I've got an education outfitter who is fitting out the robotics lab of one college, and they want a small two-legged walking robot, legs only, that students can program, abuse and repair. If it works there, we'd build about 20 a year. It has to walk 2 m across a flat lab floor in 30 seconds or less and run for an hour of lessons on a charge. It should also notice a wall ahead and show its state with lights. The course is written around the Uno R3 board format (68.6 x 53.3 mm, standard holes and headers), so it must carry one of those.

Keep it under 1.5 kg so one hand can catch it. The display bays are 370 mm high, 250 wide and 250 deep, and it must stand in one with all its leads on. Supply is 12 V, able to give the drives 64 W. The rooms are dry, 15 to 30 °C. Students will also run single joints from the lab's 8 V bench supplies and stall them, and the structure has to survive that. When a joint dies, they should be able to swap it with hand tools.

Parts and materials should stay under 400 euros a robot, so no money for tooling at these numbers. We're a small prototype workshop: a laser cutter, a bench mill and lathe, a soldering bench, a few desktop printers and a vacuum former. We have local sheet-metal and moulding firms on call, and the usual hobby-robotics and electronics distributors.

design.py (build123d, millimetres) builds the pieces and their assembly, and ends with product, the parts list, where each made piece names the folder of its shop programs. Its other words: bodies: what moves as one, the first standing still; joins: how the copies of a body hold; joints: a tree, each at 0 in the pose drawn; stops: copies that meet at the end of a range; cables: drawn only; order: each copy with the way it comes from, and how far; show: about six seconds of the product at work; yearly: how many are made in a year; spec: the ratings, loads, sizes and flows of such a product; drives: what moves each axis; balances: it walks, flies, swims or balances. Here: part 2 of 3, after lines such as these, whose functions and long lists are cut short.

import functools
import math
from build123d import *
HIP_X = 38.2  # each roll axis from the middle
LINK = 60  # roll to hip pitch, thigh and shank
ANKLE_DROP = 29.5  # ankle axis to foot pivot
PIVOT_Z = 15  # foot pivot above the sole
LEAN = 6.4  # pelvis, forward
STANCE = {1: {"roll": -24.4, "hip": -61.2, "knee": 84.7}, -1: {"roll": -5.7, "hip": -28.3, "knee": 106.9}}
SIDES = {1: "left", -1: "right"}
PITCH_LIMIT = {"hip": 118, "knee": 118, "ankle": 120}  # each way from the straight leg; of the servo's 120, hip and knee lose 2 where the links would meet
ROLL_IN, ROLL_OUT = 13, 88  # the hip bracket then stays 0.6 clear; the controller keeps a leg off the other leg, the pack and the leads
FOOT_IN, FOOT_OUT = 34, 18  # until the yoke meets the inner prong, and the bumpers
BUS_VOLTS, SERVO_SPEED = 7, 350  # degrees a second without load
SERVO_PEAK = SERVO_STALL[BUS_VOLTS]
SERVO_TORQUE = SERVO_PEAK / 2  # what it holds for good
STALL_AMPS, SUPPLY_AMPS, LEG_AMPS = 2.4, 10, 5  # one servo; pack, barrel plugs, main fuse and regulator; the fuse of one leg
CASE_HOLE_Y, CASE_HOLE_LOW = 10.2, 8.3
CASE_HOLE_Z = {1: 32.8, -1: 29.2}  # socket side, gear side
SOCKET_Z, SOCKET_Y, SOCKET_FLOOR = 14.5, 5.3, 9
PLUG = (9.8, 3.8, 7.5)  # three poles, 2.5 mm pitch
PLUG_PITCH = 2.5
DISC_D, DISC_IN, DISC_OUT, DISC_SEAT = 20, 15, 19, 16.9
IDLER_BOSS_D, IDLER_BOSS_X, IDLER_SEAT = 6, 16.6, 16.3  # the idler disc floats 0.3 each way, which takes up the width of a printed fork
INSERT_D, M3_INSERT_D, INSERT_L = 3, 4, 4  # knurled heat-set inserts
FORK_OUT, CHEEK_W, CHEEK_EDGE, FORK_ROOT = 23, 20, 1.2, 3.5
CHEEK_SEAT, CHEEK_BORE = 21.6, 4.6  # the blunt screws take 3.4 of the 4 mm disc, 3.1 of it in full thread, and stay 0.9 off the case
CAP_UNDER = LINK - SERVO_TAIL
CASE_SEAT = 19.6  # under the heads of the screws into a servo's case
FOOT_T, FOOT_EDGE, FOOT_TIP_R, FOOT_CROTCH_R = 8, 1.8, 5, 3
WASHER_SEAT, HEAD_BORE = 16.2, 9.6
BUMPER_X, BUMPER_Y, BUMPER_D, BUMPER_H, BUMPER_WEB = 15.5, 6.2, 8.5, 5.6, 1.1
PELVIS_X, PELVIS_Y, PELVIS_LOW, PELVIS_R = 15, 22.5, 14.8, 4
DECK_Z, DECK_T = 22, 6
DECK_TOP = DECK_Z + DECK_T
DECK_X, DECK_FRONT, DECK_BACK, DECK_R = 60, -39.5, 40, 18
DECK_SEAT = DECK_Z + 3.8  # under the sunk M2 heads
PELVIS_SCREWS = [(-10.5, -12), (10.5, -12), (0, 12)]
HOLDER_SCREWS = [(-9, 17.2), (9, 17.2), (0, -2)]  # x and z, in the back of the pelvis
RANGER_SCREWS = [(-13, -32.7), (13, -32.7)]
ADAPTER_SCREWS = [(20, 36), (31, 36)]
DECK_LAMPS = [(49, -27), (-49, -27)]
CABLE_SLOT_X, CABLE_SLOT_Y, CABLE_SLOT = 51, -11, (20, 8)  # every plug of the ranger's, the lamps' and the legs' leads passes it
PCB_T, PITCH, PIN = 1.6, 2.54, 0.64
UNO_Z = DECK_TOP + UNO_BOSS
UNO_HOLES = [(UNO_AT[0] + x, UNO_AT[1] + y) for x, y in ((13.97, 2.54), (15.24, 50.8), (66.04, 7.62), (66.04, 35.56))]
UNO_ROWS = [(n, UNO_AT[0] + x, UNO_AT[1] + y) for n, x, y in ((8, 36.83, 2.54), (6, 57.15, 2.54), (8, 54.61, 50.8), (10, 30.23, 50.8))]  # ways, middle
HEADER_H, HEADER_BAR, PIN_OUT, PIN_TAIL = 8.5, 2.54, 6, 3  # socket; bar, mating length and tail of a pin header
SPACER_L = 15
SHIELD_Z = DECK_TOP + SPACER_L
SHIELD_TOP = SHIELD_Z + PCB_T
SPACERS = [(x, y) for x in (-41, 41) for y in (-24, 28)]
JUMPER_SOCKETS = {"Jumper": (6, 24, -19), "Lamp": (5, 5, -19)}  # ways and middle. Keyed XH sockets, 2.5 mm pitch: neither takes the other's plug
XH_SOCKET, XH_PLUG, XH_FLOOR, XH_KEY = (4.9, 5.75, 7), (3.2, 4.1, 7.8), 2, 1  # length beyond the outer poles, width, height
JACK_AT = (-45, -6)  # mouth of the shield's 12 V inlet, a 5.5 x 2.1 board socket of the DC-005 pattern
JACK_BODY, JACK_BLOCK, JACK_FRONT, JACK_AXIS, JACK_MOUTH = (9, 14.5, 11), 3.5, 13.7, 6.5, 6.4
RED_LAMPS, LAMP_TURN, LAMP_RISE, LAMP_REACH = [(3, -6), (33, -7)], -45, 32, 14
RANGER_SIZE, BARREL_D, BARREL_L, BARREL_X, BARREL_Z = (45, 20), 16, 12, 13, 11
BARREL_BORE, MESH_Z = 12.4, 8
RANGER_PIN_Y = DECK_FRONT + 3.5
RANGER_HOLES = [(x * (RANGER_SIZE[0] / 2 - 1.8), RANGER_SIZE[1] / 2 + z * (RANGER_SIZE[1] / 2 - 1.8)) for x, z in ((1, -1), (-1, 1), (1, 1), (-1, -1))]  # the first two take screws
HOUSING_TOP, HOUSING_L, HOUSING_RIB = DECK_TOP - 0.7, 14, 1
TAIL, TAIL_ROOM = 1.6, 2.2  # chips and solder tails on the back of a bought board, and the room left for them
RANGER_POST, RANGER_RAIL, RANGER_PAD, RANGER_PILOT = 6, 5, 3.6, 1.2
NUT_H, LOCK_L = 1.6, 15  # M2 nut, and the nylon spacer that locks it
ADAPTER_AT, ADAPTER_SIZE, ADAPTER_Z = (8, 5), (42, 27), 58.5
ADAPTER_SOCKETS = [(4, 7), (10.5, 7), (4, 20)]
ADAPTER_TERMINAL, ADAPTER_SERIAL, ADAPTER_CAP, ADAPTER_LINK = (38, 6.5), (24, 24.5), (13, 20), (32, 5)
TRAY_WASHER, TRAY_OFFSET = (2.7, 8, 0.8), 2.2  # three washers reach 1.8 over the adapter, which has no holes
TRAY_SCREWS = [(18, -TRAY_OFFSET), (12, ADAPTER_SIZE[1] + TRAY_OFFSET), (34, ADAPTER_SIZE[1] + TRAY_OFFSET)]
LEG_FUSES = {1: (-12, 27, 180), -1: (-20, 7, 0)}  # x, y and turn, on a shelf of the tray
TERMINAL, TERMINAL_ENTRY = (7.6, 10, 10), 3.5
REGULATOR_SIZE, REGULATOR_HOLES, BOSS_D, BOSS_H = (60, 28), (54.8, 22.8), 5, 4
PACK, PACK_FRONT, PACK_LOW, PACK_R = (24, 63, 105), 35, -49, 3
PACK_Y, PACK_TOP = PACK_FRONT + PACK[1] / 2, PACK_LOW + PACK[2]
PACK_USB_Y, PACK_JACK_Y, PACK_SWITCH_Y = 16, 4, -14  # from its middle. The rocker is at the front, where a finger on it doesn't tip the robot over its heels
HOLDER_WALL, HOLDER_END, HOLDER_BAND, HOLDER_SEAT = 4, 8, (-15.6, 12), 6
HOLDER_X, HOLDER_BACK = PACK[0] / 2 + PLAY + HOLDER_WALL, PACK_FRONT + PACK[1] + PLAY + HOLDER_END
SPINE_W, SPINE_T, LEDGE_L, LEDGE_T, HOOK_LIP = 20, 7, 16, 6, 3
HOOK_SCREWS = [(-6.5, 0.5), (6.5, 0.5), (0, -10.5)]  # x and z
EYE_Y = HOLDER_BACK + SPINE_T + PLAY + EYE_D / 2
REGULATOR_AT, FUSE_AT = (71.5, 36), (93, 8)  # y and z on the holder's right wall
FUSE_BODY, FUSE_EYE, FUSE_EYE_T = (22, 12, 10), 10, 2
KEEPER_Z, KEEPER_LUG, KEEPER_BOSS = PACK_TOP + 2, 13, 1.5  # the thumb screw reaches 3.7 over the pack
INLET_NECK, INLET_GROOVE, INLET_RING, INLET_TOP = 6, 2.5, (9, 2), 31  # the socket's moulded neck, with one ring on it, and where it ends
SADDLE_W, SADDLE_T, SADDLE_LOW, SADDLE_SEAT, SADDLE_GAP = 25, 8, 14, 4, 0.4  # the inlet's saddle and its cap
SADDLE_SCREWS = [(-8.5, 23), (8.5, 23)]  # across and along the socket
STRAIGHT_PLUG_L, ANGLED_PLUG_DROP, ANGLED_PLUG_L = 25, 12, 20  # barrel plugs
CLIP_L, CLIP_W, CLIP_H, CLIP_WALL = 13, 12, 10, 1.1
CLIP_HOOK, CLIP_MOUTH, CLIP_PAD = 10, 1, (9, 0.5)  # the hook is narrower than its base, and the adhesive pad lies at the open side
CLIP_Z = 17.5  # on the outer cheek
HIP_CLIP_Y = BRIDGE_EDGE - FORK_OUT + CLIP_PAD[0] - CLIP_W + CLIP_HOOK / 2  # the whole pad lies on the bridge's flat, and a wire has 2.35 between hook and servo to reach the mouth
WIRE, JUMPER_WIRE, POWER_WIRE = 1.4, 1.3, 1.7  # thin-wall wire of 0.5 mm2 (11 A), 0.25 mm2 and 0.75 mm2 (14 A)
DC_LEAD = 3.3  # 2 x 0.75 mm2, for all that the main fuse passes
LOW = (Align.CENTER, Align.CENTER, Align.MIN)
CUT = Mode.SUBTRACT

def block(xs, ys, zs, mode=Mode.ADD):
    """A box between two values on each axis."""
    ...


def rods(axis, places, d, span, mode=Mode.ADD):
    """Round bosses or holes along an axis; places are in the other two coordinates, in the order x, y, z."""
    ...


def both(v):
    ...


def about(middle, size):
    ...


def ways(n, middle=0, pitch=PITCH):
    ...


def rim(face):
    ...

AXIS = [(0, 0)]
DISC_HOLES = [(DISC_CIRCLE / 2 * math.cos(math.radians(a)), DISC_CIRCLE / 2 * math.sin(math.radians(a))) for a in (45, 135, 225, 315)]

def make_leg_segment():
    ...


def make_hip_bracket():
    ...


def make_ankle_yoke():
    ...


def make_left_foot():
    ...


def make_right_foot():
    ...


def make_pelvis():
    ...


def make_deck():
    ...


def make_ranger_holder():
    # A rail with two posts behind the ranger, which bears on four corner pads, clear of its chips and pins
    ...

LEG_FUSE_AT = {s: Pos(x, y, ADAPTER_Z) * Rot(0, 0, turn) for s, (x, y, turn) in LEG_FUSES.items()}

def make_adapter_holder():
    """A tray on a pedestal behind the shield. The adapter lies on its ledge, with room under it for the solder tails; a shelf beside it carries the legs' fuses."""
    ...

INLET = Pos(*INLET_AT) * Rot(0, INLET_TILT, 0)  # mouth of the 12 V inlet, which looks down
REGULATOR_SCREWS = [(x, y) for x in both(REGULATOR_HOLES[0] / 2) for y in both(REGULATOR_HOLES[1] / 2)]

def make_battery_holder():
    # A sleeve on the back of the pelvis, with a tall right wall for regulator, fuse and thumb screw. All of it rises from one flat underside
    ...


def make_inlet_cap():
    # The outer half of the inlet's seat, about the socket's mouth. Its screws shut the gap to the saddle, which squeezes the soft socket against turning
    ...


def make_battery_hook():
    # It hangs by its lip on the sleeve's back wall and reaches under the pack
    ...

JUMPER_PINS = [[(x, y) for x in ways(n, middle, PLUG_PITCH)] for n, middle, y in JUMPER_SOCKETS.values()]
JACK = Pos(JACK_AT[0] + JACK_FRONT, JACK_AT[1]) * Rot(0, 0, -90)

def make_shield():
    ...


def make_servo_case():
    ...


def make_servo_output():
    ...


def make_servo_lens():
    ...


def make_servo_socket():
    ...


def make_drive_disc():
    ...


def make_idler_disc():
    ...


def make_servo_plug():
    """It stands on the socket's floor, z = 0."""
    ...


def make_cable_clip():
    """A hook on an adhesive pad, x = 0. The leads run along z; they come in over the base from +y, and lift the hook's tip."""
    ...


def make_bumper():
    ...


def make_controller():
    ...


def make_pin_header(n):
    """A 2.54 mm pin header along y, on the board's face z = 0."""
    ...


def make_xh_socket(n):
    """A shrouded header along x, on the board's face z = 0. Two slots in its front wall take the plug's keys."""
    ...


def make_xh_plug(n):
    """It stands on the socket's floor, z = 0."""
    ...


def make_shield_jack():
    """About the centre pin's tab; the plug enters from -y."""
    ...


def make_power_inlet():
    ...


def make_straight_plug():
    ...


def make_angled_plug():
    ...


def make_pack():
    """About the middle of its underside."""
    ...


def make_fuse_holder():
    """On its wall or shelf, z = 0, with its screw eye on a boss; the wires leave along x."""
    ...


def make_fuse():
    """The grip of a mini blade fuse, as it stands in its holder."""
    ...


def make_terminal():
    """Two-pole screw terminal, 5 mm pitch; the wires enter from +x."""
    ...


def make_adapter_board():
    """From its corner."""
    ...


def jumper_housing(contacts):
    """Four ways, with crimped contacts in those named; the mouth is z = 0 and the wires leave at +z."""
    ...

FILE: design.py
def make_jumper_housing():
    """The ranger's plug, keyed by two ribs on its face."""
    with BuildPart() as part:
        jumper_housing(range(4))
        for x in both(1.5 * PITCH):
            block(about(x, HOUSING_RIB), (PITCH / 2, PITCH / 2 + HOUSING_RIB), (0, HOUSING_L))
    return part.part


def make_serial_housing():
    """The adapter's plug, keyed by its blanked fourth way. The first, over the ground pin, is empty."""
    with BuildPart() as part:
        jumper_housing((1, 2))
        rods("z", [(ways(4)[0], 0)], 1.7, (0, HOUSING_L), CUT)
    return part.part


def make_regulator_board():
    # About the middle of its underside
    with BuildPart() as part:
        Box(*REGULATOR_SIZE, PCB_T, align=LOW)
        rods("z", REGULATOR_SCREWS, 3, (0, PCB_T), CUT)
        rods("z", [(x, y) for x in both(17) for y in both(5)], 8, (PCB_T, PCB_T + 11))  # capacitors
        rods("z", [(5, 5)], 14, (PCB_T, PCB_T + 8))  # choke
        rods("z", [(5, 5)], 5, (PCB_T + 2, PCB_T + 8), CUT)
        block((-12, -4), (-2, 12), (PCB_T, PCB_T + 11))  # heat sink
        for y in ways(4, 5, 3):
            block((-12, -4), about(y, 1.6), (PCB_T + 3, PCB_T + 11), CUT)
        block((-11, 4), (-13, -5), (PCB_T, PCB_T + 6))  # display
        block((6, 11), (-13, -4), (PCB_T, PCB_T + 10))  # trimmer
    return part.part


def make_ranger_board():
    """About the middle of its lower front edge."""
    long, high = RANGER_SIZE
    row = RANGER_PIN_Y - DECK_FRONT
    with BuildPart() as part:
        block(both(long / 2), (0, PCB_T), (0, high))
        rods("y", RANGER_HOLES, 1.8, (0, PCB_T), CUT)
        block(both(2 * PITCH), (PCB_T, row + PITCH / 2), (HOUSING_TOP - DECK_TOP, 2.8))
        with Locations(*[(x, row, HOUSING_TOP - DECK_TOP - 6) for x in ways(4)]):
            Box(PIN, PIN, 6, align=LOW)
        rods("y", [(x, 1.6) for x in ways(4)], 1.4, (-0.8, 0))
        for x in (*both(BARREL_X), 0):  # three chips, and the transducers' pins
            block(about(x, 6), (PCB_T, PCB_T + TAIL), about(BARREL_Z, 8.7))
        rods("y", [(x + pin, BARREL_Z) for x in both(BARREL_X) for pin in both(5)], 1.4, (PCB_T, PCB_T + TAIL))
    return part.part


def make_ranger_barrel():
    with BuildPart() as part:
        Cylinder(BARREL_D / 2, BARREL_L, align=LOW)
        fillet(part.edges().sort_by(Axis.Z)[-1], 0.5)
        rods("z", AXIS, BARREL_BORE, (5, BARREL_L), CUT)
        with Locations((0, 0, 5)):
            Cone(2, 3.5, 2, align=LOW)
    return part.part


def make_ranger_mesh():
    """The screen in front of a transducer's cone."""
    with BuildPart() as part:
        with BuildSketch(Plane.XY.offset(MESH_Z)):
            Circle(BARREL_BORE / 2)
            with GridLocations(1.6, 1.6, 5, 5):
                Rectangle(0.9, 0.9, mode=CUT)
        extrude(amount=0.4)
    return part.part


def make_ranger_crystal():
    with BuildPart() as part:
        with BuildSketch():
            SlotOverall(10, 3.6)
        extrude(amount=3.4)
        fillet(rim(part.faces().sort_by(Axis.Z)[-1]), 0.5)
    return part.part


def make_lamp():
    """5 mm LED on its flange, z = 0."""
    with BuildPart() as part:
        Cylinder(2.5, 8.6, align=LOW)
        fillet(part.edges().sort_by(Axis.Z)[-1], 2.4)
        Cylinder(2.9, 1, align=LOW)
        rods("z", [(x, 0) for x in ways(2)], 0.5, (-4, 0))
    return part.part


def make_lamp_leads():
    """Two stiff sleeved leads that rise from the board, z = 0, and bend forward to the lamp."""
    bend = 6
    with BuildPart() as part:
        for x in ways(2):
            with BuildLine() as way:
                FilletPolyline((x, 0, 0), (x, 0, LAMP_RISE), (x, 2 - LAMP_REACH, LAMP_RISE), radius=bend)
            with BuildSketch():
                with Locations((x, 0)):
                    Circle(0.75)
            sweep(path=way.line)
        rods("z", [(x, 0) for x in ways(2)], 0.8, (-3, 0))
        with BuildSketch(Plane.XZ.offset(bend + 0.5)):  # shrink sleeve
            with Locations((0, LAMP_RISE)):
                SlotOverall(4.8, 3.4)
        extrude(amount=LAMP_REACH - bend - 0.5)
        rods("y", [(x, LAMP_RISE) for x in ways(2)], 0.5, (-LAMP_REACH, 4 - LAMP_REACH), CUT)
    return part.part


# ======== Bought: fasteners, with the head's bearing face on z = 0
def pan_screw(d, length, head_d, head_h, point=0.0):
    with BuildPart() as part:
        with BuildSketch(Plane.XZ):
            tip = [(0.1 * d, -length), (d / 2, point - length)] if point else [(0.38 * d, -length), (d / 2, 0.12 * d - length)]
            Polygon((0, -length), *tip, (d / 2, 0), (head_d / 2, 0), (head_d / 2, 0.55 * head_h), (0.43 * head_d, 0.83 * head_h), (0.3 * head_d, head_h), (0, head_h), align=None)
        revolve(axis=Axis.Z)
        for size in ((0.55 * head_d, 0.13 * head_d), (0.13 * head_d, 0.55 * head_d)):  # cross recess
            block(both(size[0] / 2), both(size[1] / 2), (0.35 * head_h, head_h), CUT)
    return part.part


def make_tapping_screw(length):
    return pan_screw(2.2, length, 4.2, 1.8, point=1.76)


def make_pivot_screw():
    with BuildPart() as part:
        Cylinder(3.5, 4, align=LOW)
        chamfer(part.edges().sort_by(Axis.Z)[-1], 0.35)
        rods("z", AXIS, 4, (-40, 0))
        chamfer(part.edges().sort_by(Axis.Z)[0], 0.45)
        with BuildSketch(Plane.XY.offset(4)):
            RegularPolygon(1.5, 6, major_radius=False)
        extrude(amount=-2.2, mode=CUT)
    return part.part


def make_thumb_screw():
    head, disc_h, high = 12, 2.5, 7.5
    with BuildPart() as part:
        rods("z", AXIS, head, (high - disc_h, high))
        chamfer(part.edges().filter_by(GeomType.CIRCLE), 0.3)
        with Locations((0, 0, high - disc_h)), PolarLocations(head / 2, 34):  # straight knurl
            Box(0.6, 0.6, disc_h, rotation=(0, 0, 45), align=LOW, mode=CUT)
        rods("z", AXIS, 6, (0, high))
        rods("z", AXIS, 3, (-10, 0))
        chamfer(part.faces().sort_by(Axis.Z)[0].edges(), 0.3)
    return part.part


def make_locknut():
    with BuildPart() as part:
        with BuildSketch():
            RegularPolygon(3.5, 6, major_radius=False)
        extrude(amount=3.2)
        Cylinder(3.3, 5, align=LOW)
        chamfer(part.edges().sort_by(Axis.Z)[-1], 0.5)
        rods("z", AXIS, 4, (0, 5), CUT)
    return part.part


def make_small_nut():
    with BuildPart() as part:
        with BuildSketch():
            RegularPolygon(2, 6, major_radius=False)
            Circle(1, mode=CUT)
        extrude(amount=NUT_H)
    return part.part


def make_lock_spacer():
    """An M2 standoff, with its tapped end on z = 0."""
    with BuildPart() as part:
        with BuildSketch():
            RegularPolygon(1.5, 6, major_radius=False)
        extrude(amount=LOCK_L)
        rods("z", AXIS, 2, (LOCK_L, LOCK_L + 3))
        rods("z", AXIS, 2, (0, 6), CUT)
    return part.part


def make_ring(bore, outside, span):
    with BuildPart() as part:
        rods("z", AXIS, outside, span)
        rods("z", AXIS, bore, span, CUT)
    return part.part


def make_spacer():
    with BuildPart() as part:
        with BuildSketch():
            RegularPolygon(2.75, 6, major_radius=False)
            Circle(1.5, mode=CUT)
        extrude(amount=SPACER_L)
    return part.part


# ======== The stance: both soles flat on the floor
def point(frame, *p):
    return [round(v, 4) for v in (frame * Pos(*p)).position]


def way(frame, *d):
    return [round(v, 6) for v in ((frame * Pos(*d)).position - frame.position).normalized()]


def leg(pelvis, s):
    """Frames of one leg's links, each at its upper joint, and its angles. The ankle levels the pivot, the pivot the sole."""
    a, f = dict(STANCE[s]), {}
    f["hip"] = pelvis * Pos(s * HIP_X, 0, 0) * Rot(0, a["roll"], 0)
    f["thigh"] = f["hip"] * Pos(0, 0, -LINK) * Rot(a["hip"], 0, 0)
    f["shank"] = f["thigh"] * Pos(0, 0, -LINK) * Rot(a["knee"], 0, 0)
    a["ankle"] = -math.degrees(math.atan2(way(f["shank"], 0, 1, 0)[2], way(f["shank"], 0, 0, 1)[2]))
    f["yoke"] = f["shank"] * Pos(0, 0, -LINK) * Rot(a["ankle"], 0, 0)
    a["foot"] = math.degrees(math.atan2(way(f["yoke"], 1, 0, 0)[2], way(f["yoke"], 0, 0, 1)[2]))
    f["foot"] = f["yoke"] * Pos(0, 0, -ANKLE_DROP) * Rot(0, a["foot"], 0)
    return f, a


def pelvis_frame():
    """The pelvis tilts sideways until both pivots are level."""
    tilt = 0
    for _ in range(12):
        frame = Rot(LEAN, 0, 0) * Rot(0, tilt, 0)
        left, right = (leg(frame, s)[0]["foot"].position for s in SIDES)
        tilt += math.degrees((left.Z - right.Z) / (left.X - right.X))
    return Pos(0, 0, PIVOT_Z - left.Z) * frame


PELVIS = pelvis_frame()
FRAMES = {s: leg(PELVIS, s)[0] for s in SIDES}
ANGLES = {s: leg(PELVIS, s)[1] for s in SIDES}

# ======== Every copy, in the order in which it is fitted
# Machine screws go into their brass inserts with a threadlocker for plastics, which is not drawn
PLACES, BODIES, JOINS, JOINTS, DRIVES, STOPS, SOCKETS = {}, {"pelvis": []}, [], [], [], [], []
FACING = {"+x": Rot(0, 90, 0), "-x": Rot(0, -90, 0), "+y": Rot(-90, 0, 0), "-y": Rot(90, 0, 0), "+z": Rot(0, 0, 0), "-z": Rot(180, 0, 0)}


def copy(piece, body, place):
    PLACES.setdefault(piece, []).append(place)
    name = f"{piece}-{len(PLACES[piece])}"
    BODIES.setdefault(body, []).append(name)
    return name


def put(names, frame=None, toward=(0, 0, 1), travel=20):
    step = {"put": [names] if isinstance(names, str) else names}
    return step if frame is None else {**step, "from": way(frame, *toward), "travel": travel}


def fit(steps, piece, body, frame, places, facing="+z", travel=20, join=None):
    """One step that brings copies of a piece in along their own axis."""
    frames = [frame * Pos(*p) * FACING[facing] for p in places]
    names = [copy(piece, body, f) for f in frames]
    steps.append(put(names, frames[0], travel=travel))
    if join:
        JOINS.extend([name, *join] for name in names)
    return names


def side_of(e):
    return "+x" if e > 0 else "-x"


def servo(steps, joint, on, moves, case, output, plug_y):
    """A servo with both discs, built aside. case and output: the frames of what stands and what turns; plug_y: the socket that its leg's harness takes."""
    unit = [copy("Servo case", on, case), copy("Servo output", moves, output), copy("Servo socket", on, case), copy("Servo lens", on, case)]
    own = [put(unit)]
    own.append(put(copy("Drive disc", moves, output), output, (-1, 0, 0)))
    fit(own, "Disc screw", moves, output, [(-DISC_SEAT, 0, 0)], "-x")
    own.append(put(copy("Idler disc", moves, output), output, (1, 0, 0)))
    fit(own, "Disc screw", on, case, [(IDLER_BOSS_X, 0, 0)], "+x")
    SOCKETS.append((unit[2], on, case * Pos(SOCKET_FLOOR, plug_y, SOCKET_Z) * FACING["+x"] * Rot(0, 0, 90)))
    steps.append({"group": joint + " servo", "steps": own})
    DRIVES.append({"joint": joint, "by": unit[:2], "rated": SERVO_TORQUE, "peak": SERVO_PEAK, "speed": SERVO_SPEED, "brake": False})


def fork_screws(steps, body, frame):
    for e in (1, -1):
        fit(steps, "Fork screw", body, frame, [(e * CHEEK_SEAT, y, z) for y, z in DISC_HOLES], side_of(e), 10)


def case_screws(steps, body, case):
    for e in (-1, 1):  # the gear side first, on which the case seats
        fit(steps, "Case screw", body, case, [(e * CASE_SEAT, y, CASE_HOLE_Z[e]) for y in both(CASE_HOLE_Y)], side_of(e), 12)


def hinge(name, on, moves, frame, axis, limits, now, **more):
    JOINTS.append({"name": name, "type": "hinge", "on": on, "moves": moves, "at": point(frame, 0, 0, 0), "axis": way(frame, *axis), "range": [round(v - now, 2) for v in sorted(limits)], **more})


def build_leg(s):
    """From the foot upward. The right leg takes the same forks turned half round, so that the sockets face outward."""
    f, a, side, steps = FRAMES[s], ANGLES[s], SIDES[s], []
    body = {k: f"{side} {k}" for k in f}
    turn = Rot(0, 0, 90 - 90 * s)
    sole = f["foot"] * Pos(0, 0, -PIVOT_Z)
    foot = copy(f"{side.title()} foot", body["foot"], sole)
    steps.append(put(foot))
    spots = lambda z: [(s * BUMPER_X, y, z) for y in both(BUMPER_Y)]
    fit(steps, "Insert", body["foot"], sole, spots(FOOT_T), join=(foot, "press"))
    bumpers = fit(steps, "Bumper", body["foot"], sole, spots(FOOT_T))
    fit(steps, "M2 screw", body["foot"], sole, spots(FOOT_T + BUMPER_WEB))  # only snug on the rubber
    yoke = copy("Ankle yoke", body["yoke"], f["yoke"])
    steps.append(put(yoke, sole, travel=40))
    for facing, y in (("-y", -WASHER_SEAT), ("+y", WASHER_SEAT)):
        fit(steps, "Pivot washer", body["foot"], f["foot"], [(0, y, 0)], facing)
    fit(steps, "Pivot screw", body["foot"], f["foot"], [(0, -WASHER_SEAT - 0.8, 0)], "-y", 50)
    fit(steps, "Pivot nut", body["foot"], f["foot"], [(0, WASHER_SEAT + 0.8, 0)], "+y")
    for joint, upper, lower, piece in (("ankle", "shank", "yoke", "Leg segment"), ("knee", "thigh", "shank", "Leg segment"), ("hip", "hip", "thigh", "Hip bracket")):
        case, name = f[upper] * turn * Pos(0, 0, -LINK), f"{side} {joint}"
        servo(steps, name, body[upper], body[lower], case, f[lower] * turn, -s * SOCKET_Y)
        steps.append(put(f"@{name} servo", f[lower], travel=40))
        fork_screws(steps, body[lower], f[lower] * turn)
        link = copy(piece, body[upper], f[upper] * turn)
        steps.append(put(link, case, travel=30))
        case_screws(steps, body[upper], case)
        seat = f[upper] * (Pos(0, HIP_CLIP_Y, -CAP_UNDER) * Rot(0, 90, 0) if joint == "hip" else Pos(s * FORK_OUT, 0, -CLIP_Z) * Rot(0, 90 - 90 * s, 0))  # closed side to the front
        clip = copy("Cable clip", body[upper], seat)
        steps.append(put(clip, seat, (1, 0, 0), 12))
        JOINS.append([clip, link, "glue"])
    hinge(f"{side} roll", "pelvis", body["hip"], f["hip"], (0, 1, 0), (s * ROLL_IN, -s * ROLL_OUT), a["roll"])
    for joint, upper, lower in (("hip", "hip", "thigh"), ("knee", "thigh", "shank"), ("ankle", "shank", "yoke")):
        hinge(f"{side} {joint}", body[upper], body[lower], f[lower], (1, 0, 0), both(PITCH_LIMIT[joint]), a[joint])
    hinge(f"{side} foot roll", body["yoke"], body["foot"], f["foot"], (0, 1, 0), (s * FOOT_IN, -s * FOOT_OUT), a["foot"], holds_by="load", lifted=True)
    for limit, other in ((s * FOOT_IN, foot), (-s * FOOT_OUT, bumpers[0])):
        STOPS.append({"joint": f"{side} foot roll", "at": round(limit - a["foot"], 2), "between": [yoke, other]})
    return {"group": f"{side} leg", "steps": steps}


def roll_case(s):
    return PELVIS * Plane((s * HIP_X, 0, 0), x_dir=(0, -1, 0), z_dir=(-s, 0, 0)).location


def build_pelvis():
    pelvis = copy("Pelvis", "pelvis", PELVIS)
    steps = [put(pelvis)]
    fit(steps, "Insert", "pelvis", PELVIS, [(*p, DECK_Z) for p in PELVIS_SCREWS], join=(pelvis, "press"))
    fit(steps, "M3 insert", "pelvis", PELVIS, [(x, PELVIS_Y, z) for x, z in HOLDER_SCREWS], "+y", join=(pelvis, "press"))
    for s, side in SIDES.items():
        servo(steps, f"{side} roll", "pelvis", f"{side} hip", roll_case(s), FRAMES[s]["hip"] * Rot(0, 0, -90), -s * SOCKET_Y)
        steps.append(put(f"@{side} roll servo", PELVIS, (s, 0, 0), 25))
        case_screws(steps, "pelvis", roll_case(s))
    return {"group": "pelvis", "steps": steps}


def on_wall(y, z, off=0):
    return Plane((-HOLDER_X - off, y, z), x_dir=(0, -1, 0), z_dir=(-1, 0, 0)).location


REGULATOR, FUSE, KEEPER = on_wall(*REGULATOR_AT, BOSS_H), on_wall(*FUSE_AT) * Rot(0, 0, 180), on_wall(PACK_Y, KEEPER_Z, KEEPER_BOSS)
REGULATOR_TERMINAL_X = (REGULATOR_SIZE[0] - TERMINAL[0]) / 2
ADAPTER = Pos(*ADAPTER_AT, ADAPTER_Z)
PACK_AT = Pos(0, PACK_Y, PACK_LOW)


def mount(piece, place=Pos()):
    """A copy that moves with the pelvis."""
    return copy(piece, "pelvis", PELVIS * place)


def fit_fuse(steps, holder, fuse, place):
    steps.append(put([mount(holder, place), mount(fuse, place)], PELVIS * place))
    fit(steps, "Case screw", "pelvis", PELVIS * place, [(0, FUSE_EYE, BOSS_H + FUSE_EYE_T)])


def build_supply():
    """The battery holder with inlet, fuse and regulator."""
    holder = mount("Battery holder")
    steps = [put(holder)]
    fit(steps, "M3 insert", "pelvis", PELVIS * KEEPER, [(0, 0, 0)], join=(holder, "press"))
    inlet, lid = mount("Power inlet", INLET), mount("Inlet cap", INLET)
    steps += [put(name, PELVIS * INLET, (-1, 0, 0)) for name in (inlet, lid)]
    JOINS.extend([inlet, half, "clamp"] for half in (holder, lid))
    fit(steps, "Post screw", "pelvis", PELVIS * INLET, [(-SADDLE_SEAT, *p) for p in SADDLE_SCREWS], "-x")
    fit_fuse(steps, "Fuse holder", "Fuse", FUSE)
    unit = [mount("Regulator board", REGULATOR), *[mount("Regulator terminal", REGULATOR * Rot(0, 0, a) * Pos(REGULATOR_TERMINAL_X, 0, PCB_T)) for a in (0, 180)]]
    steps.append(put(unit, PELVIS * REGULATOR))
    fit(steps, "Case screw", "pelvis", PELVIS * REGULATOR, [(*p, PCB_T) for p in REGULATOR_SCREWS])
    return {"group": "supply", "steps": steps}


def build_deck():
    """The deck with the ranger's holder, the spacers and the clear lamps."""
    deck = mount("Deck")
    steps = [put(deck), put(mount("Ranger holder"), PELVIS)]
    fit(steps, "Rail screw", "pelvis", PELVIS, [(*p, DECK_TOP + RANGER_RAIL) for p in RANGER_SCREWS], travel=35)
    for piece, z in (("Rail nut", DECK_Z), ("Lock spacer", DECK_Z - NUT_H)):
        fit(steps, piece, "pelvis", PELVIS, [(*p, z) for p in RANGER_SCREWS], "-z")
    fit(steps, "Spacer", "pelvis", PELVIS, [(*p, DECK_TOP) for p in SPACERS], travel=5)
    fit(steps, "Spacer screw", "pelvis", PELVIS, [(*p, DECK_Z) for p in SPACERS], "-z")
    fit(steps, "Clear lamp", "pelvis", PELVIS, [(*p, DECK_TOP) for p in DECK_LAMPS], join=(deck, "glue"))
    return {"group": "deck", "steps": steps}


def build_shield():
    shield = mount("Shield", Pos(0, 0, SHIELD_Z))
    steps, across = [put(shield)], Rot(0, 0, 90)
    parts = [(f"Header {n} way", Pos(x, y, SHIELD_Z) * FACING["-z"] * across) for n, x, y in UNO_ROWS]
    parts += [(f"{name} socket", Pos(x, y, SHIELD_TOP)) for name, (_, x, y) in JUMPER_SOCKETS.items()]
    for piece, place in [*parts, ("Shield jack", Pos(0, 0, SHIELD_TOP) * JACK)]:
        fit(steps, piece, "pelvis", PELVIS * place, [(0, 0, 0)], join=(shield, "solder"))
    for p in RED_LAMPS:
        stalk = Pos(*p, SHIELD_TOP) * Rot(0, 0, LAMP_TURN)
        unit = [mount("Lamp leads", stalk), mount("Red lamp", stalk * Pos(0, -LAMP_REACH, LAMP_RISE) * FACING["-y"])]
        steps.append(put(unit, PELVIS))
        JOINS.extend([[unit[0], shield, "solder"], [*unit, "solder"]])
    return {"group": "shield", "steps": steps}

def build_robot():
    steps = [build_leg(1), build_leg(-1), build_pelvis(), put("@pelvis")]
    for s, side in SIDES.items():
        steps.append(put(f"@{side} leg", FRAMES[s]["hip"], (0, 0, -1), 30))
        fork_screws(steps, f"{side} hip", FRAMES[s]["hip"] * Rot(0, 0, -90))
    steps += [build_deck(), put("@deck", PELVIS, travel=80)]
    fit(steps, "M2 screw", "pelvis", PELVIS, [(*p, DECK_SEAT) for p in PELVIS_SCREWS])
    steps.append(put(mount("Controller", Pos(0, 0, UNO_Z)), PELVIS, travel=40))
    fit(steps, "Case screw", "pelvis", PELVIS, [(*p, UNO_Z + PCB_T) for p in UNO_HOLES], travel=10)
    steps += [build_shield(), put("@shield", PELVIS, travel=40)]
    fit(steps, "Shield screw", "pelvis", PELVIS, [(*p, SHIELD_TOP) for p in SPACERS], travel=50)
    steps.append(put(mount("Adapter holder"), PELVIS, travel=60))
    fit(steps, "Post screw", "pelvis", PELVIS, [(*p, DECK_Z) for p in ADAPTER_SCREWS], "-z")
    ranger = Pos(0, DECK_FRONT, DECK_TOP)
    unit = [mount("Ranger board", ranger), mount("Ranger crystal", ranger * Pos(0, 0, RANGER_SIZE[1] - 2.4) * FACING["-y"])]
    unit += [mount(piece, ranger * Pos(x, 0, BARREL_Z) * FACING["-y"]) for x in both(BARREL_X) for piece in ("Ranger barrel", "Ranger mesh")]
    steps.append(put(unit, PELVIS, (0, -1, 0)))
    fit(steps, "Ranger screw", "pelvis", PELVIS * ranger, [(x, 0, z) for x, z in RANGER_HOLES[:2]], "-y")
    # The ranger's plug comes down through the deck's right slot on its lead, and goes on from below
    fit(steps, "Jumper housing", "pelvis", PELVIS, [(0, RANGER_PIN_Y, HOUSING_TOP)], "-z", 10, (unit[0], "press"))
    unit = [mount("Adapter board", ADAPTER), mount("Adapter terminal", ADAPTER * Pos(*ADAPTER_TERMINAL, PCB_T))]
    steps.append(put(unit, PELVIS, travel=30))
    for piece, z in (("Tray washer", PCB_T), ("Fork screw", PCB_T + TRAY_WASHER[2])):
        fit(steps, piece, "pelvis", PELVIS * ADAPTER, [(*p, z) for p in TRAY_SCREWS])
    for place in LEG_FUSE_AT.values():
        fit_fuse(steps, "Leg fuse holder", "Leg fuse", place)
    for name, (_, x, y) in JUMPER_SOCKETS.items():
        fit(steps, f"{name} plug", "pelvis", PELVIS, [(x, y, SHIELD_TOP + XH_FLOOR)], travel=10, join=(f"{name} socket-1", "press"))
    fit(steps, "Serial housing", "pelvis", PELVIS * ADAPTER, [(*ADAPTER_SERIAL, PCB_T + HEADER_BAR)], join=(unit[0], "press"))
    plugs = [mount("Servo plug", ADAPTER * Pos(*p, PCB_T + 1) * Rot(0, 0, 90)) for p in ADAPTER_SOCKETS[:2]]
    steps.append(put(plugs, PELVIS))
    JOINS.extend([name, unit[0], "press"] for name in plugs)
    for socket, body, place in SOCKETS:  # each leg's harness goes down through the deck's left slot, plug after plug
        fit(steps, "Servo plug", body, place, [(0, 0, 0)], travel=12, join=(socket, "press"))
    steps += [build_supply(), put("@supply", PELVIS, (0, 1, 0), 40)]
    fit(steps, "Holder screw", "pelvis", PELVIS, [(x, PELVIS_Y + HOLDER_SEAT, z) for x, z in HOLDER_SCREWS], "+y", 14)
    steps.append(put(mount("Battery hook"), PELVIS, (0, 1, 0), 30))
    fit(steps, "Post screw", "pelvis", PELVIS, [(x, HOLDER_BACK + SPINE_T, z) for x, z in HOOK_SCREWS], "+y")
    pack = mount("Pack", PACK_AT)  # it stands on the hook, and lifts out once the thumb screw is backed off 4 mm
    steps.append(put(pack, PELVIS, travel=120))
    for piece, off in (("Wave washer", 0), ("Thumb screw", 0.5)):
        fit(steps, piece, "pelvis", PELVIS * KEEPER, [(0, 0, off)])
    for piece, place, socket in (("Logic plug", Pos(*JACK_AT, SHIELD_TOP + JACK_AXIS) * FACING["+x"], "Shield jack-1"), ("Angled plug", INLET, "Power inlet-1"),
                                 ("Straight plug", PACK_AT * Pos(0, PACK_JACK_Y, PACK[2]) * FACING["-z"], pack)):
        plug = mount(piece, place)
        steps.append(put(plug, PELVIS * place, (0, 0, -1), 12))
        JOINS.append([plug, socket, "press"])
    return steps


ORDER = build_robot()

# ======== Wiring
# 12 V, 10 A: pack (its rocker switch is the only stop) - lead with two 5.5 x 2.1 plugs (10 A) - inlet - 10 A fuse - regulator's input terminal, all in 0.75 mm2.
#   With the regulator at its limit and the pack down to 9 V this carries 8.6 A.
# 7 V, 10 A (70 W): regulator's output terminal - a 5 A fuse for each leg - that leg's trunk of 0.5 mm2, and back to the same terminal. The bus adapter has a pair of its own.
#   Each servo hangs on the trunk by a short drop, soldered on under a shrink sleeve, so no 3 A plug carries more than its own servo's 2.4 A
#   A whole leg at stall takes 9.6 A, which trunk and regulator bear with 6.3 V left at the ankle. Walking takes up to 3 A, with peaks of up to 7.3 A.
#   Torque limit: the eight joints share 7.3 N m (10 A), which is all eight at their rated torque or any four at stall. The controller keeps under it: it sends only
#   timed moves that start from the angles it has read, reads all angles and the rail every 20 ms, and stops the gait and eases each joint that lags by 10 degrees.
#   A leg's fuse holds its four servos at rated torque (4.8 A), and opens in seconds on a stalled leg or a short. One or two blocked joints do not open it: behind
#   the controller they are guarded by the servo's own cut-out, set to 50 C for the PLA. Each servo has its own bridge and potentiometer; none has a brake.
# 12 V, 0.1 A: regulator's input terminal - 5.5 x 2.1 plug - shield (0.5 A fuse, clamp diode, series diode) - controller's VIN, whose own 5 V feeds ranger and lamps.
#   It lies ahead of the regulator, so the controller runs on if the servos pull their rail down.
# Ground: the regulator's minus is the one ground point. Legs, adapter and shield each reach it by one wire, and no ground wire joins any two of them.
# Signals: D0 and D1 through 220 ohms to the bus adapter at 115,200 baud, and from there one wire to each leg; A2 to the ranger's Trig and A1 from its Echo;
#   D2, D8, D10 and D12 through resistors to the four lamps.
CABLES = []
BLACK, RED, ORANGE, YELLOW, GREEN, BLUE, PINK = (f"{c} plastic" for c in ("#101112", "#c8241a", "#e8731c", "#e0bc20", "#128078", "#1c3f9c", "#a83a62"))


def on_link(body, frame, points, across=(0, 0, 0), s=1):
    """Stations of a cable on one body. across: from one wire of a flat lead to the next; s mirrors them for the right side."""
    flip = lambda p: Vector(s * p[0], p[1], p[2])
    return [(body, frame, flip(p), flip(across)) for p in points]


def on_pelvis(points, across=(0, 0, 0), s=1):
    return on_link("pelvis", PELVIS, points, across, s)


def lead(colours, d, stations):
    """Wires side by side through the same stations; None leaves a place empty."""
    for colour, k in zip(colours, ways(len(colours), 0, 1)):
        if colour is None:
            continue
        spots = [Vector(point(frame, *(p + across * k))) for _, frame, p, across in stations]
        runs = [b - a for a, b in zip(spots, spots[1:])]
        heads = [(a / a.dot(a) + b / b.dot(b)).normalized() for a, b in zip([runs[0], *runs], [*runs, runs[-1]])]
        CABLES.append({"d": d, "finish": colour, "through": [[station[0], list(p), [round(v, 4) for v in h]] for station, p, h in zip(stations, spots, heads)]})


CRIMP = SOCKET_FLOOR + PLUG[2] - 1  # where a wire ends in its plug
BUS = [BLACK] * 3  # minus, plus, signal


def regulator_pole(end, e, dx=0, dz=0):
    """A wire's way out of the regulator's front (-1) or rear (1) terminal, from its upper (1) or lower (-1) pole; dx and dz place it beside the others there."""
    x, y, z = -HOLDER_X - BOSS_H - PCB_T - TERMINAL_ENTRY + dx, REGULATOR_AT[0] + end * REGULATOR_SIZE[0] / 2, REGULATOR_AT[1] + 2.5 * e + dz
    return on_pelvis([(x, y - 2 * end, z), (x, y, z)])


def wire_leg(s):
    """The drops of one leg's harness. It gives the trunk's stations, from the roll servo to the ankle's plug."""
    f, side = FRAMES[s], SIDES[s]
    # The right leg's wires lie in the opposite order, because its servos are turned round and not mirrored
    at = lambda link, points, across: on_link(f"{side} {link}", f[link], points, [s * v for v in across], s)
    fixed = lambda points, across: on_pelvis(points, [s * v for v in across], s)
    z, flat, upright = SOCKET_Z - LINK, (-WIRE, 0, 0), (0, 0, WIRE)
    lift, fold = CLIP_H - CLIP_HOOK / 2 - 0.2, 2.2
    through = lambda y: [(FORK_OUT + lift, y, e * CLIP_L / 2 - CLIP_Z) for e in (1, -1)]
    along = lambda y: [(x, HIP_CLIP_Y + y, -CAP_UNDER - lift) for x in both(CLIP_L / 2)]
    # At each pitch servo the drop is dressed up toward the skirt, so that the fork's cheek passes under it at both ends of its range
    into = lambda link: at(link, [(20.3, 0.8 - SOCKET_Y, z + 2.4)], (0, -1.7, 0)) + at(link, [(x, -SOCKET_Y, z) for x in (CRIMP + 0.5, CRIMP)], (0, -PLUG_PITCH, 0))
    # roll servo
    socket = HIP_X - SOCKET_Z
    trunk = fixed([(socket - 0.5, -27, 7)], (WIRE, 0, 0))
    lead(BUS, WIRE, trunk + fixed([(socket - 0.3, -25.5, 0)], (1.4, -0.6, -0.8)) + fixed([(socket, -21, -SOCKET_Y + 0.8)], (0.4, -0.4, -2.2)) + fixed([(socket, y, -SOCKET_Y) for y in (-17, -CRIMP)], (0, 0, -PLUG_PITCH)))
    # hip: three times through the clip in front, and round to the pitch servo. The fold slides in the clip, and pays out the 15 mm that a full roll takes
    trunk += (fixed([(socket - 2, -28.5, -1), (socket - 3, -28, -9)], (WIRE, 0, 0)) + at("hip", [(-19, -26.5, -18)], (1.3, 0, 0.5)) + at("hip", [(-15, -23.5, -26)], (0.8, 0, 1.2))
              + at("hip", [*along(-fold), (14, -21.5, -28)], upright) + at("hip", [(22.5, -17, -25)], (0.8, -0.8, 0.8))
              + at("hip", [(26.5, -8, -22.5), (26.8, -3, -24), (26.8, -1.3, -28.3), (26.8, -3.5, -32.3), (26.5, -8.5, -33)], (WIRE, 0, 0)) + at("hip", [(22.5, -16, -30.5)], (0.8, -0.8, 0.8))
              + at("hip", [(14, -19, -29.7), *along(0)[::-1], (-13, -20, -30.2), (-21.5, -24.3, -29.7), (-26, -23.5, -29.7), (-27.7, -19.7, -30), (-26, -15.8, -30.5), (-21, -14.7, -30.8), (-13, -16.3, -30.5),
                           *along(fold), (14, -16, -31.8), (22.5, -14.5, -34.5)], upright))
    tap = at("hip", [(28.5, -10.8, -37.5)], (-0.8, 0.8, 0.8))
    lead(BUS, WIRE, tap + at("hip", [(27, -6.8, -40.8)], (-1.1, -0.7, 0.9)) + into("hip"))
    trunk += tap + at("hip", [(31, -6, -43)], flat)
    # thigh and shank: over the joint's axis, then three times through the clip
    for upper, lower in (("hip", "thigh"), ("thigh", "shank")):
        trunk += at(upper, [(28.5, -1, z - 5)], flat) + at(lower, [
            *through(fold), (29, 5.5, -31), (30.5, 10.5, -38.5), (31, 9.5, -43.5), (31.5, 5.3, -45.5), (31.5, 1.2, -43.5), (31, -0.2, -39), (28.5, -0.2, -31), *through(0)[::-1],
            (30.5, -1.2, -6), (33.3, -0.8, -0.5), (33.5, -2.4, 3.4), (33.3, -6.6, 4.8), (32.5, -10.3, 2), (31, -9.8, -2.7), (28.3, -5.2, -6.8), *through(-fold), (28, -4.2, -30)], flat)
        drop = at(lower, [(26, -4.8, z + 7.5)], (-0.9, -1.1, 0.5)) + into(lower)
        if lower == "thigh":
            lead(BUS, WIRE, trunk[-1:] + drop)
            trunk += at(lower, [(30.5, -6, -38), (30.5, -4.8, -45)], flat)
    return trunk + drop


def wire_harness(s):
    """One leg's three wires come together over the deck's left slot: minus from the regulator, plus from the leg's fuse, and the signal from the adapter."""
    sx, slot, k = CABLE_SLOT_X, CABLE_SLOT_Y + 2.5 * s, (1 - s) // 2
    under = ([(38, -19.5, 15.3), (30, -24.5, 14.5)], [(35, -28, 17), (24, -27, 19), (10, -25, 19), (-8, -25, 19), (-17, -25.5, 18)])[k]
    bend = ((24.8, -26.5, 11.5), (-22, -26.5, 13.5))[k]
    trunk = (on_pelvis([(sx - 0.3, slot, 40), (sx, slot, DECK_TOP + 2), (sx, slot, DECK_Z)], (WIRE, 0, 0)) + on_pelvis([(sx - 3.5, slot - 3.5, 16.3)], (1, 0, -1))
             + on_pelvis(under, (0, 0, -WIRE)) + on_pelvis([bend], (1.1, 0, -0.9)) + wire_leg(s))
    to_fuse = ([(-26.5, 36.5, 44), (-28.5, 37, 53), (-31.5, 34.5, 61), (-29.5, 28.5, 63.3)], [(-29.5, 36.5, 41.5), (-34.5, 31, 50), (-38.5, 17, 60.5), (-37.5, 9.3, 63.2)])[k]
    from_fuse = ([(4.3, 26, 65.5), (8.5, 22, 73.5), (15, 16, 77.5), (27, 7.5, 76.5), (38, -0.3, 74.3)], [(-2.5, 5.5, 66), (5, 1.5, 74), (18, -1, 77.5), (28, -2, 78.5), (38, -6, 77.5)])[k]
    signal = ([(22.5, 8.3, 78.5), (29, 6.5, 81), (39, 0, 76.5)], [(15, 6.5, 78), (22, 1.5, 81), (30, -1.5, 80.5), (39, -5.5, 78.5)])[k]
    down = lambda x: [(sx - 4.5 + x, slot + 2, 66), (sx - 1 + x, slot, 52)]
    end = lambda e: on_pelvis([(LEG_FUSES[s][0] + e * (FUSE_BODY[0] / 2 + out), LEG_FUSES[s][1], ADAPTER_Z + FUSE_BODY[2] / 2) for out in (0, 1.5)])
    x, y, z = point(ADAPTER, *ADAPTER_SOCKETS[1 - k], PCB_T + PLUG[2])
    minus = [(-22 + 0.8 * s, 36.5, 36), (-19 + 0.8 * s, 35, 43), (-16 + 0.8 * s, 30, 48.8), (-7, 19 + s, 49.5), (20, 7 + s, 49.5), (39, -0.5 + 1.5 * s, 49.5), (47.5, slot + 2, 46.5)]
    lead([BLACK, None, None], WIRE, regulator_pole(-1, -1, 0.75 * s, -0.7) + on_pelvis(minus) + trunk)
    lead([RED], WIRE, regulator_pole(-1, 1, 0.75 * s, 0.7) + on_pelvis(to_fuse) + end(-1)[::-1])
    lead([RED], WIRE, end(1) + on_pelvis(from_fuse))  # the fuse holder's own tail
    lead([None, BLACK, None], WIRE, on_pelvis(from_fuse[-1:] + down(0)) + trunk)
    lead([None, None, BLACK], WIRE, on_pelvis([(x, y - PLUG_PITCH, z), (x, y - PLUG_PITCH, z + 4.5), *signal, *down(1.6)]) + trunk)


def wire_deck():
    ax, ay = ADAPTER_AT
    # jumper wires from the shield's two plugs
    top = SHIELD_TOP + XH_FLOOR + XH_PLUG[2]
    rise = lambda x, y: [(x, y, top - 1.5), (x, y, top + 4.5)]
    middle = lambda pins: (sum(p[0] for p in pins) / len(pins), pins[0][1])
    a, b = JUMPER_PINS
    end, pitch, slot = HOUSING_TOP - HOUSING_L, (PITCH, 0, 0), (-CABLE_SLOT_X, CABLE_SLOT_Y)
    # The ranger's VCC, Trig, Echo and GND go along the deck's underside, up through its right slot, and to poles 4, 3, 2 and 1
    lead([ORANGE, YELLOW, GREEN, BLUE], JUMPER_WIRE, on_pelvis([(0, RANGER_PIN_Y, end + 1.5), (0, RANGER_PIN_Y, end - 1)], pitch)
         + on_pelvis([(0, -34.7, 9.1)], (2.2, 0, 0)) + on_pelvis([(-1, -31, 7.6), (-3.3, -27.6, 9.2)], (1.7, 0, 0)) + on_pelvis([(-7, -27, 13)], (1.1, 0, 0.9)) + on_pelvis([(-12, -28.3, 16.3)], (0.5, 0, 1.3))
         + on_pelvis([(-19, -29, 18), (-27, -28, 18)], (0, 0, JUMPER_WIRE)) + on_pelvis([(-34, -21, 17.5)], (0.7, 0.7, 0.9)) + on_pelvis([(-40, -14, 17)], (0.6, 1.2, 0))
         + on_pelvis([(-47.5, slot[1], 17.8), (*slot, DECK_Z + 1), (*slot, DECK_TOP + 2)], (0, JUMPER_WIRE, 0)) + on_pelvis([(-49.8, -14, 41)], (0, JUMPER_WIRE, 0))
         + on_pelvis([(-43.5, -16, 49.5)], (0.5, 1.1, -0.6)) + on_pelvis([(-26, -17, 56), (-14, -16, 62), (-2, -15.5, 68), (10, -17, 74)], (0.4, 0.4, -1.2)) + on_pelvis([(18.5, -18.5, 71)], (-1.2, 0.2, -0.8))
         + on_pelvis(rise(*middle(a[:4]))[::-1], (-PLUG_PITCH, 0, 0)))
    serial = [(ax + x, ay + ADAPTER_SERIAL[1]) for x in ways(4, ADAPTER_SERIAL[0])]
    crimp = ADAPTER_Z + PCB_T + HEADER_BAR + HOUSING_L
    drop = lambda x, y: [(x, y, crimp + 3), (x, y, crimp - 1.5)]
    lead([GREEN, BLUE], JUMPER_WIRE, on_pelvis(rise(*middle(a[4:])), (PLUG_PITCH, 0, 0))
         + on_pelvis([(30, -20, 69), (36, -22, 72), (43, -22, 61), (48.5, -20, 43), (53, -17, 33), (57, -10, 30.5), (60.5, -2, 35), (60.5, 2, 48), (57, 12, 61), (50, 24, 76)], (1, 0.6, 0.6)) + on_pelvis([(39, 29, 84)], (1, 1.2, 0.3))
         + on_pelvis(drop(*middle(serial[1:3])), pitch))
    # the clear lamps; the middle way of their plug is empty
    (x, y), legs = DECK_LAMPS[0], DECK_TOP - 4
    hang = lambda x: [(x, y, legs), (x, y, legs - 4.5)]
    lead([YELLOW], JUMPER_WIRE, on_pelvis([*hang(x + PITCH / 2), (55, -24, 16), (61.5, -19, 19.5), (63, -16, 29), (57, -16, 47), (46, -14, 60), (30, -12, 69), (14, -15, 68), *rise(*b[3])[::-1]]))
    lead([BLUE], JUMPER_WIRE, on_pelvis([*hang(x - PITCH / 2), (43, -31, 16), (36, -36.5, 17), (31, -36, 16), (29.3, -31.8, 14), (32, -28.5, 12.3), (38, -26.5, 11.5), (52, -24, 13), (61, -22, 18), (62, -20, 29), (57, -18, 42), (44, -14, 52), (28, -12, 60), (15, -16, 63), *rise(*b[4])[::-1]]))
    lead([ORANGE], JUMPER_WIRE, on_pelvis([*hang(-x - PITCH / 2), (-51, -25.5, 16.3), (-51.7, -22.2, 15), (-52.4, -18.8, 16.5), (-52.5, -17.5, 20), (-52.5, -17.5, 29), (-49.5, -20.5, 41), (-33, -21, 55), (-15, -21, 66), (-4, -20, 65.5), *rise(*b[0])[::-1]]))
    lead([PINK], JUMPER_WIRE, on_pelvis([*hang(-x + PITCH / 2), (-48.2, -25.5, 16.3), (-48.8, -22.2, 15), (-49.4, -18.8, 16.5), (-49.5, -17.5, 20), (-49.5, -17.7, 29), (-47.8, -19.3, 42), (-40, -20, 48.7), (-16, -21, 56), (-7, -23.5, 62), (-1.5, -23, 64), *rise(*b[1])[::-1]]))


def wire_supply():
    at_inlet = lambda points: on_link("pelvis", PELVIS * INLET, points)
    tail = lambda e: at_inlet([(0, e * POWER_WIRE / 2, INLET_TOP + out) for out in (0, 1)])
    # 12 V from the inlet, the red wire through the fuse, into the regulator's rear terminal
    fx, (fuse_in, fuse_out), fz, beside = -HOLDER_X - FUSE_BODY[2] / 2, about(FUSE_AT[0], FUSE_BODY[0]), FUSE_AT[1], 0.62
    lead([RED], POWER_WIRE, tail(1) + on_pelvis([(-18.8, 71, 4.7), (-19.8, 76, 7.6), (fx, fuse_in - 1, fz), (fx, fuse_in, fz)]))
    lead([RED], POWER_WIRE, on_pelvis([(fx, fuse_out, fz), (fx, fuse_out + 1, fz), (-21.8, 111, 11.5), (-22.8, 113.5, 20), (-24, 110, 29.5)]) + regulator_pole(1, -1, beside, -beside)[::-1])
    lead([BLACK], POWER_WIRE, tail(-1) + on_pelvis([(-19.3, 67.5, 7), (-22.5, 73, 15), (-26, 88, 18), (-28, 104, 19.5), (-27.5, 115, 26), (-25.5, 112, 36)]) + regulator_pole(1, 1, beside, -beside)[::-1])
    # the shield's lead goes round the right side to the same terminal
    x, y, z, fork = JACK_AT[0] - STRAIGHT_PLUG_L, JACK_AT[1], SHIELD_TOP + JACK_AXIS, (-39, 101, REGULATOR_AT[1] + 1)
    lead([BLACK], DC_LEAD, on_pelvis([(x, y, z), (x - 0.5, y, z), (x - 6, -4.5, z - 0.3), (x - 10, -0.4, z - 1), (x - 11.3, 5.3, z - 2), (x - 6, 19, z - 4), (-58, 42, 44), (-43, 74, 39), fork]))
    for colour, e in ((RED, -1), (BLACK, 1)):
        x, y, z = fork
        lead([colour], POWER_WIRE, on_pelvis([(x, y, z + e * POWER_WIRE / 2), (x + 1.5, y + 5, z + 1.2 * e), (x + 6.5, y + 7.8, z + 2 * e), (x + 11.5, y + 5, z + 2.4 * e)]) + regulator_pole(1, e, -beside, beside)[::-1])
    # 7 V for the adapter itself, under the fuses' shelf and over the shield
    tx, ty, tz = point(ADAPTER, ADAPTER_TERMINAL[0] + TERMINAL[0] / 2, ADAPTER_TERMINAL[1], PCB_T + TERMINAL_ENTRY)
    for colour, e, arch in ((RED, 1, [(-24.5, 36, 42), (-24, 31, 48.5), (-22, 14, 50.5), (-14, -1, 53), (-4, -1, 63), (16, -1, 69), (32, 5, 72), (46, 11, 77), (56, 14, 72)]),
                            (BLACK, -1, [(-24, 36, 37.5), (-21.8, 34, 44.5), (-20, 28, 49), (-19, 12, 48.5), (-13, -4, 50), (-3, -2.5, 59), (8, -3.5, 64), (22, -4, 69.5), (33, 1.5, 71), (41, 5.5, 81), (53, 8, 78), (57.5, 9, 70)])):
        lead([colour], WIRE, regulator_pole(-1, e, 0, -0.7 * e) + on_pelvis([*arch, (tx + 1.5, ty + 2.5 * e, tz), (tx - 2, ty + 2.5 * e, tz)]))
    # the pack's 12 V lead goes down its back through the hook's eye
    y, top = PACK_Y + PACK_JACK_Y, PACK_TOP + STRAIGHT_PLUG_L
    lead([BLACK], DC_LEAD, at_inlet([(ANGLED_PLUG_L, 0, -ANGLED_PLUG_DROP), (ANGLED_PLUG_L + 5, 0, -ANGLED_PLUG_DROP)])
         + on_pelvis([(-5, 69, -58), (6, 74, -67), (9, 84, -75), (2, 95, -77), (-9, 103, -68), (-14, 110, -51), (-8, 117, -26), (-2, 117.5, -10), (0, EYE_Y, 2), (0, EYE_Y, 16), (0, 110, 58), (0, 101, 86), (0, 85, 97), (0, y + 3.5, top + 11), (0, y, top + 1.5), (0, y, top)]))


for s in SIDES:
    wire_harness(s)
wire_deck()
wire_supply()

# Each pose is measured from the standing foot's pivot: that leg's length and outward lean, the pelvis's tilt toward it and the hip's y;
# the other pivot's distance sideways, its y and its lift; the seconds of travel.
APART = FRAMES[1]["foot"].position - FRAMES[-1]["foot"].position
TRACK, STRIDE = APART.X, -APART.Y  # those of the stance
CROUCH, STEP_LIFT = 154, 12
# The pivots are free, so the steps are timed to the body's rocking: the mass centre swings from mid-track to about 20 mm from the
# standing pivot and falls back, and meanwhile the other foot passes, a quarter second off the floor. 60 mm in 0.71 s is 84 mm/s
STEP = [
    (CROUCH, 8, 3, -7, TRACK, STRIDE, 0, 0.3),  # the rear leg pushes the weight across
    (CROUCH, 10, 7, -15, TRACK, STRIDE / 4, STEP_LIFT, 0.12),  # the body rocks on, and the rear foot lifts
    (CROUCH, 6, 2, -35, TRACK, -STRIDE, STEP_LIFT, 0.16),  # it swings ahead
    (CROUCH, -3, -8, -49, TRACK, -STRIDE, 0, 0.13),  # and catches the body
]
# To stay on one foot it leans that leg onto the bumpers and stretches it: the mass centre is then 14 mm outboard of the pivot, over the outer prong
ON_BUMPERS = (198, FOOT_OUT, 22, -16, 2 * HIP_X)
KICK = [
    (160, 15, 9, -26, TRACK, -STRIDE, 0, 0.3),  # the weight goes across
    (170, FOOT_OUT, 18, -30, 95, -STRIDE / 2, 0, 0.3),  # the unloaded foot is drawn in
    (*ON_BUMPERS, 55, 45, 0.45),  # back
    (*ON_BUMPERS, -15, 25, 0.18),  # through
    (*ON_BUMPERS, -95, 55, 0.18),  # and up
    (*ON_BUMPERS, -95, 55, 0.25),
    (150, 17, 5, -44, TRACK, -STRIDE, STEP_LIFT, 0.8),  # crouching with the foot out wide brings the weight back between the feet
]


def reach(s, pelvis, *pivot):
    """Joint values that take a foot's pivot to a place. Foot roll is not commanded: its value is the one that a level floor gives it, within its stops."""
    p = (pelvis.inverse() * Pos(*pivot)).position - Vector(s * HIP_X, 0, 0)
    roll = math.atan2(-p.X, -p.Z)
    hip = pelvis * Rot(0, math.degrees(roll), 0)
    level = -math.atan2(way(hip, 0, 1, 0)[2], way(hip, 0, 0, 1)[2])
    back, down = p.Y - ANKLE_DROP * math.sin(level), math.hypot(p.X, p.Z) - LINK - ANKLE_DROP * math.cos(level)
    knee = 2 * math.acos(math.hypot(back, down) / (2 * LINK))
    thigh = math.atan2(back, down) - knee / 2
    yoke = hip * Rot(math.degrees(level), 0, 0)
    foot = math.degrees(math.atan2(way(yoke, 1, 0, 0)[2], way(yoke, 0, 0, 1)[2]))
    angles = [*(math.degrees(v) for v in (roll, thigh, knee, level - thigh - knee)), s * min(max(s * foot, 0.1 - FOOT_OUT), FOOT_IN - 0.1)]
    names = {"roll": "roll", "hip": "hip", "knee": "knee", "ankle": "ankle", "foot": "foot roll"}
    return {f"{SIDES[s]} {name}": round(v - ANGLES[s][key], 1) for (key, name), v in zip(names.items(), angles)}


def pose(s, length, lean, tilt, hip_y, gap, foot_y, lift, seconds):
    """The servos travel at a steady rate."""
    hip = (Rot(0, s * lean, 0) * Pos(0, hip_y, length)).position
    pelvis = Pos(hip) * Rot(LEAN, 0, 0) * Rot(0, s * tilt, 0) * Pos(-s * HIP_X, 0, 0)
    return {"move": {**reach(s, pelvis, 0, 0, 0), **reach(-s, pelvis, -s * gap, foot_y, lift)}, "seconds": seconds, "steady": True}


HOME = {"move": {joint["name"]: 0 for joint in JOINTS}, "seconds": 0.5}
SHOW = [
    {**pose(-1, *STEP[-1]), "seconds": 0.5, "light": True},
    *[pose(s, *row) for s in (1, -1, 1, -1) for row in STEP],
    HOME,
    *[pose(-1, *row) for row in KICK],
    HOME,
]


def copies(piece, shape):
    return [place * shape for place in PLACES[piece]]


if __name__ == "__main__":
    terminal, lamp, fuse_holder, fuse = make_terminal(), make_lamp(), make_fuse_holder(), make_fuse()
    assembly = Compound(children=[
        *copies("Pelvis", make_pelvis()),  # Pelvis
        *copies("Deck", make_deck()),  # Deck
        *copies("Hip bracket", make_hip_bracket()),  # Hip bracket
        *copies("Leg segment", make_leg_segment()),  # Leg segment
        *copies("Ankle yoke", make_ankle_yoke()),  # Ankle yoke
        *copies("Left foot", make_left_foot()),  # Left foot
        *copies("Right foot", make_right_foot()),  # Right foot
        *copies("Battery holder", make_battery_holder()),  # Battery holder
        *copies("Inlet cap", make_inlet_cap()),  # Inlet cap
        *copies("Battery hook", make_battery_hook()),  # Battery hook
        *copies("Adapter holder", make_adapter_holder()),  # Adapter holder
        *copies("Ranger holder", make_ranger_holder()),  # Ranger holder
        *copies("Shield", make_shield()),  # Shield
        *copies("Servo case", make_servo_case()),  # Servo case
        *copies("Servo output", make_servo_output()),  # Servo output
        *copies("Servo socket", make_servo_socket()),  # Servo socket
        *copies("Servo lens", make_servo_lens()),  # Servo lens
        *copies("Drive disc", make_drive_disc()),  # Drive disc
        *copies("Idler disc", make_idler_disc()),  # Idler disc
        *copies("Disc screw", pan_screw(3, 6, 7, 1.8)),  # Disc screw
        *copies("Servo plug", make_servo_plug()),  # Servo plug
        *copies("Cable clip", make_cable_clip()),  # Cable clip
        *copies("Bumper", make_bumper()),  # Bumper
        *copies("Controller", make_controller()),  # Controller
        *copies("Header 6 way", make_pin_header(6)),  # Header 6 way
        *copies("Header 8 way", make_pin_header(8)),  # Header 8 way
        *copies("Header 10 way", make_pin_header(10)),  # Header 10 way
        *copies("Jumper socket", make_xh_socket(JUMPER_SOCKETS["Jumper"][0])),  # Jumper socket
        *copies("Jumper plug", make_xh_plug(JUMPER_SOCKETS["Jumper"][0])),  # Jumper plug
        *copies("Lamp socket", make_xh_socket(JUMPER_SOCKETS["Lamp"][0])),  # Lamp socket
        *copies("Lamp plug", make_xh_plug(JUMPER_SOCKETS["Lamp"][0])),  # Lamp plug
        *copies("Jumper housing", make_jumper_housing()),  # Jumper housing
        *copies("Serial housing", make_serial_housing()),  # Serial housing
        *copies("Shield jack", make_shield_jack()),  # Shield jack
        *copies("Lamp leads", make_lamp_leads()),  # Lamp leads
        *copies("Red lamp", lamp),  # Red lamp
        *copies("Clear lamp", lamp),  # Clear lamp
        *copies("Ranger board", make_ranger_board()),  # Ranger board
        *copies("Ranger barrel", make_ranger_barrel()),  # Ranger barrel
        *copies("Ranger mesh", make_ranger_mesh()),  # Ranger mesh
        *copies("Ranger crystal", make_ranger_crystal()),  # Ranger crystal
        *copies("Adapter board", make_adapter_board()),  # Adapter board
        *copies("Adapter terminal", terminal),  # Adapter terminal
        *copies("Regulator board", make_regulator_board()),  # Regulator board
        *copies("Regulator terminal", terminal),  # Regulator terminal
        *copies("Pack", make_pack()),  # Pack
        *copies("Power inlet", make_power_inlet()),  # Power inlet
        *copies("Fuse holder", fuse_holder),  # Fuse holder
        *copies("Fuse", fuse),  # Fuse
        *copies("Leg fuse holder", fuse_holder),  # Leg fuse holder
        *copies("Leg fuse", fuse),  # Leg fuse
        *copies("Angled plug", make_angled_plug()),  # Angled plug
        *copies("Straight plug", make_straight_plug()),  # Straight plug
        *copies("Logic plug", make_straight_plug()),  # Logic plug
        *copies("Fork screw", pan_screw(2.2, 6, 4.2, 1.8)),  # Fork screw
        *copies("Case screw", make_tapping_screw(8)),  # Case screw
        *copies("Post screw", make_tapping_screw(13)),  # Post screw
        *copies("Ranger screw", pan_screw(1.6, 6, 3, 1.3, point=1.28)),  # Ranger screw
        *copies("Tray washer", make_ring(*TRAY_WASHER[:2], (0, TRAY_WASHER[2]))),  # Tray washer
        *copies("Rail screw", pan_screw(2, 16, 4, 1.6)),  # Rail screw
        *copies("Rail nut", make_small_nut()),  # Rail nut
        *copies("Lock spacer", make_lock_spacer()),  # Lock spacer
        *copies("M2 screw", pan_screw(2, 8, 4, 1.6)),  # M2 screw
        *copies("Insert", make_ring(2, INSERT_D, (-INSERT_L, 0))),  # Insert
        *copies("M3 insert", make_ring(3, M3_INSERT_D, (-INSERT_L, 0))),  # M3 insert
        *copies("Holder screw", pan_screw(3, 10, 5.6, 2.4)),  # Holder screw
        *copies("Thumb screw", make_thumb_screw()),  # Thumb screw
        *copies("Wave washer", make_ring(3.2, 7, (0, 0.5))),  # Wave washer
        *copies("Spacer", make_spacer()),  # Spacer
        *copies("Spacer screw", pan_screw(3, 12, 5.6, 2.4)),  # Spacer screw
        *copies("Shield screw", pan_screw(3, 8, 5.6, 2.4)),  # Shield screw
        *copies("Pivot screw", make_pivot_screw()),  # Pivot screw
        *copies("Pivot washer", make_ring(4.3, 9, (0, 0.8))),  # Pivot washer
        *copies("Pivot nut", make_locknut()),  # Pivot nut
    ])


def printed(name):
    return {"folder": name.lower().replace(" ", "_"), "material": "PLA", "finish": "#1c1d1f plastic"}


def bought(name, material, finish, grams, **more):
    return {"bought": name, "material": material, "finish": finish, "grams": grams, **more}


def thread(male, d, pitch, start, end):
    return {"male": male, "d": d, "pitch": pitch, "from": start, "to": end}


SERVO = f"serial bus servo LX-16A, metal gears, 6 to 8 V, 1.75 N m and {STALL_AMPS} A at stall on 7 V, 240 deg, with thermal cut-out"
RANGER = "ultrasonic ranger module HC-SR04, 5 V 15 mA"
ADAPTER_UNIT = "serial bus adapter board BusLinker, 6 to 8 V"
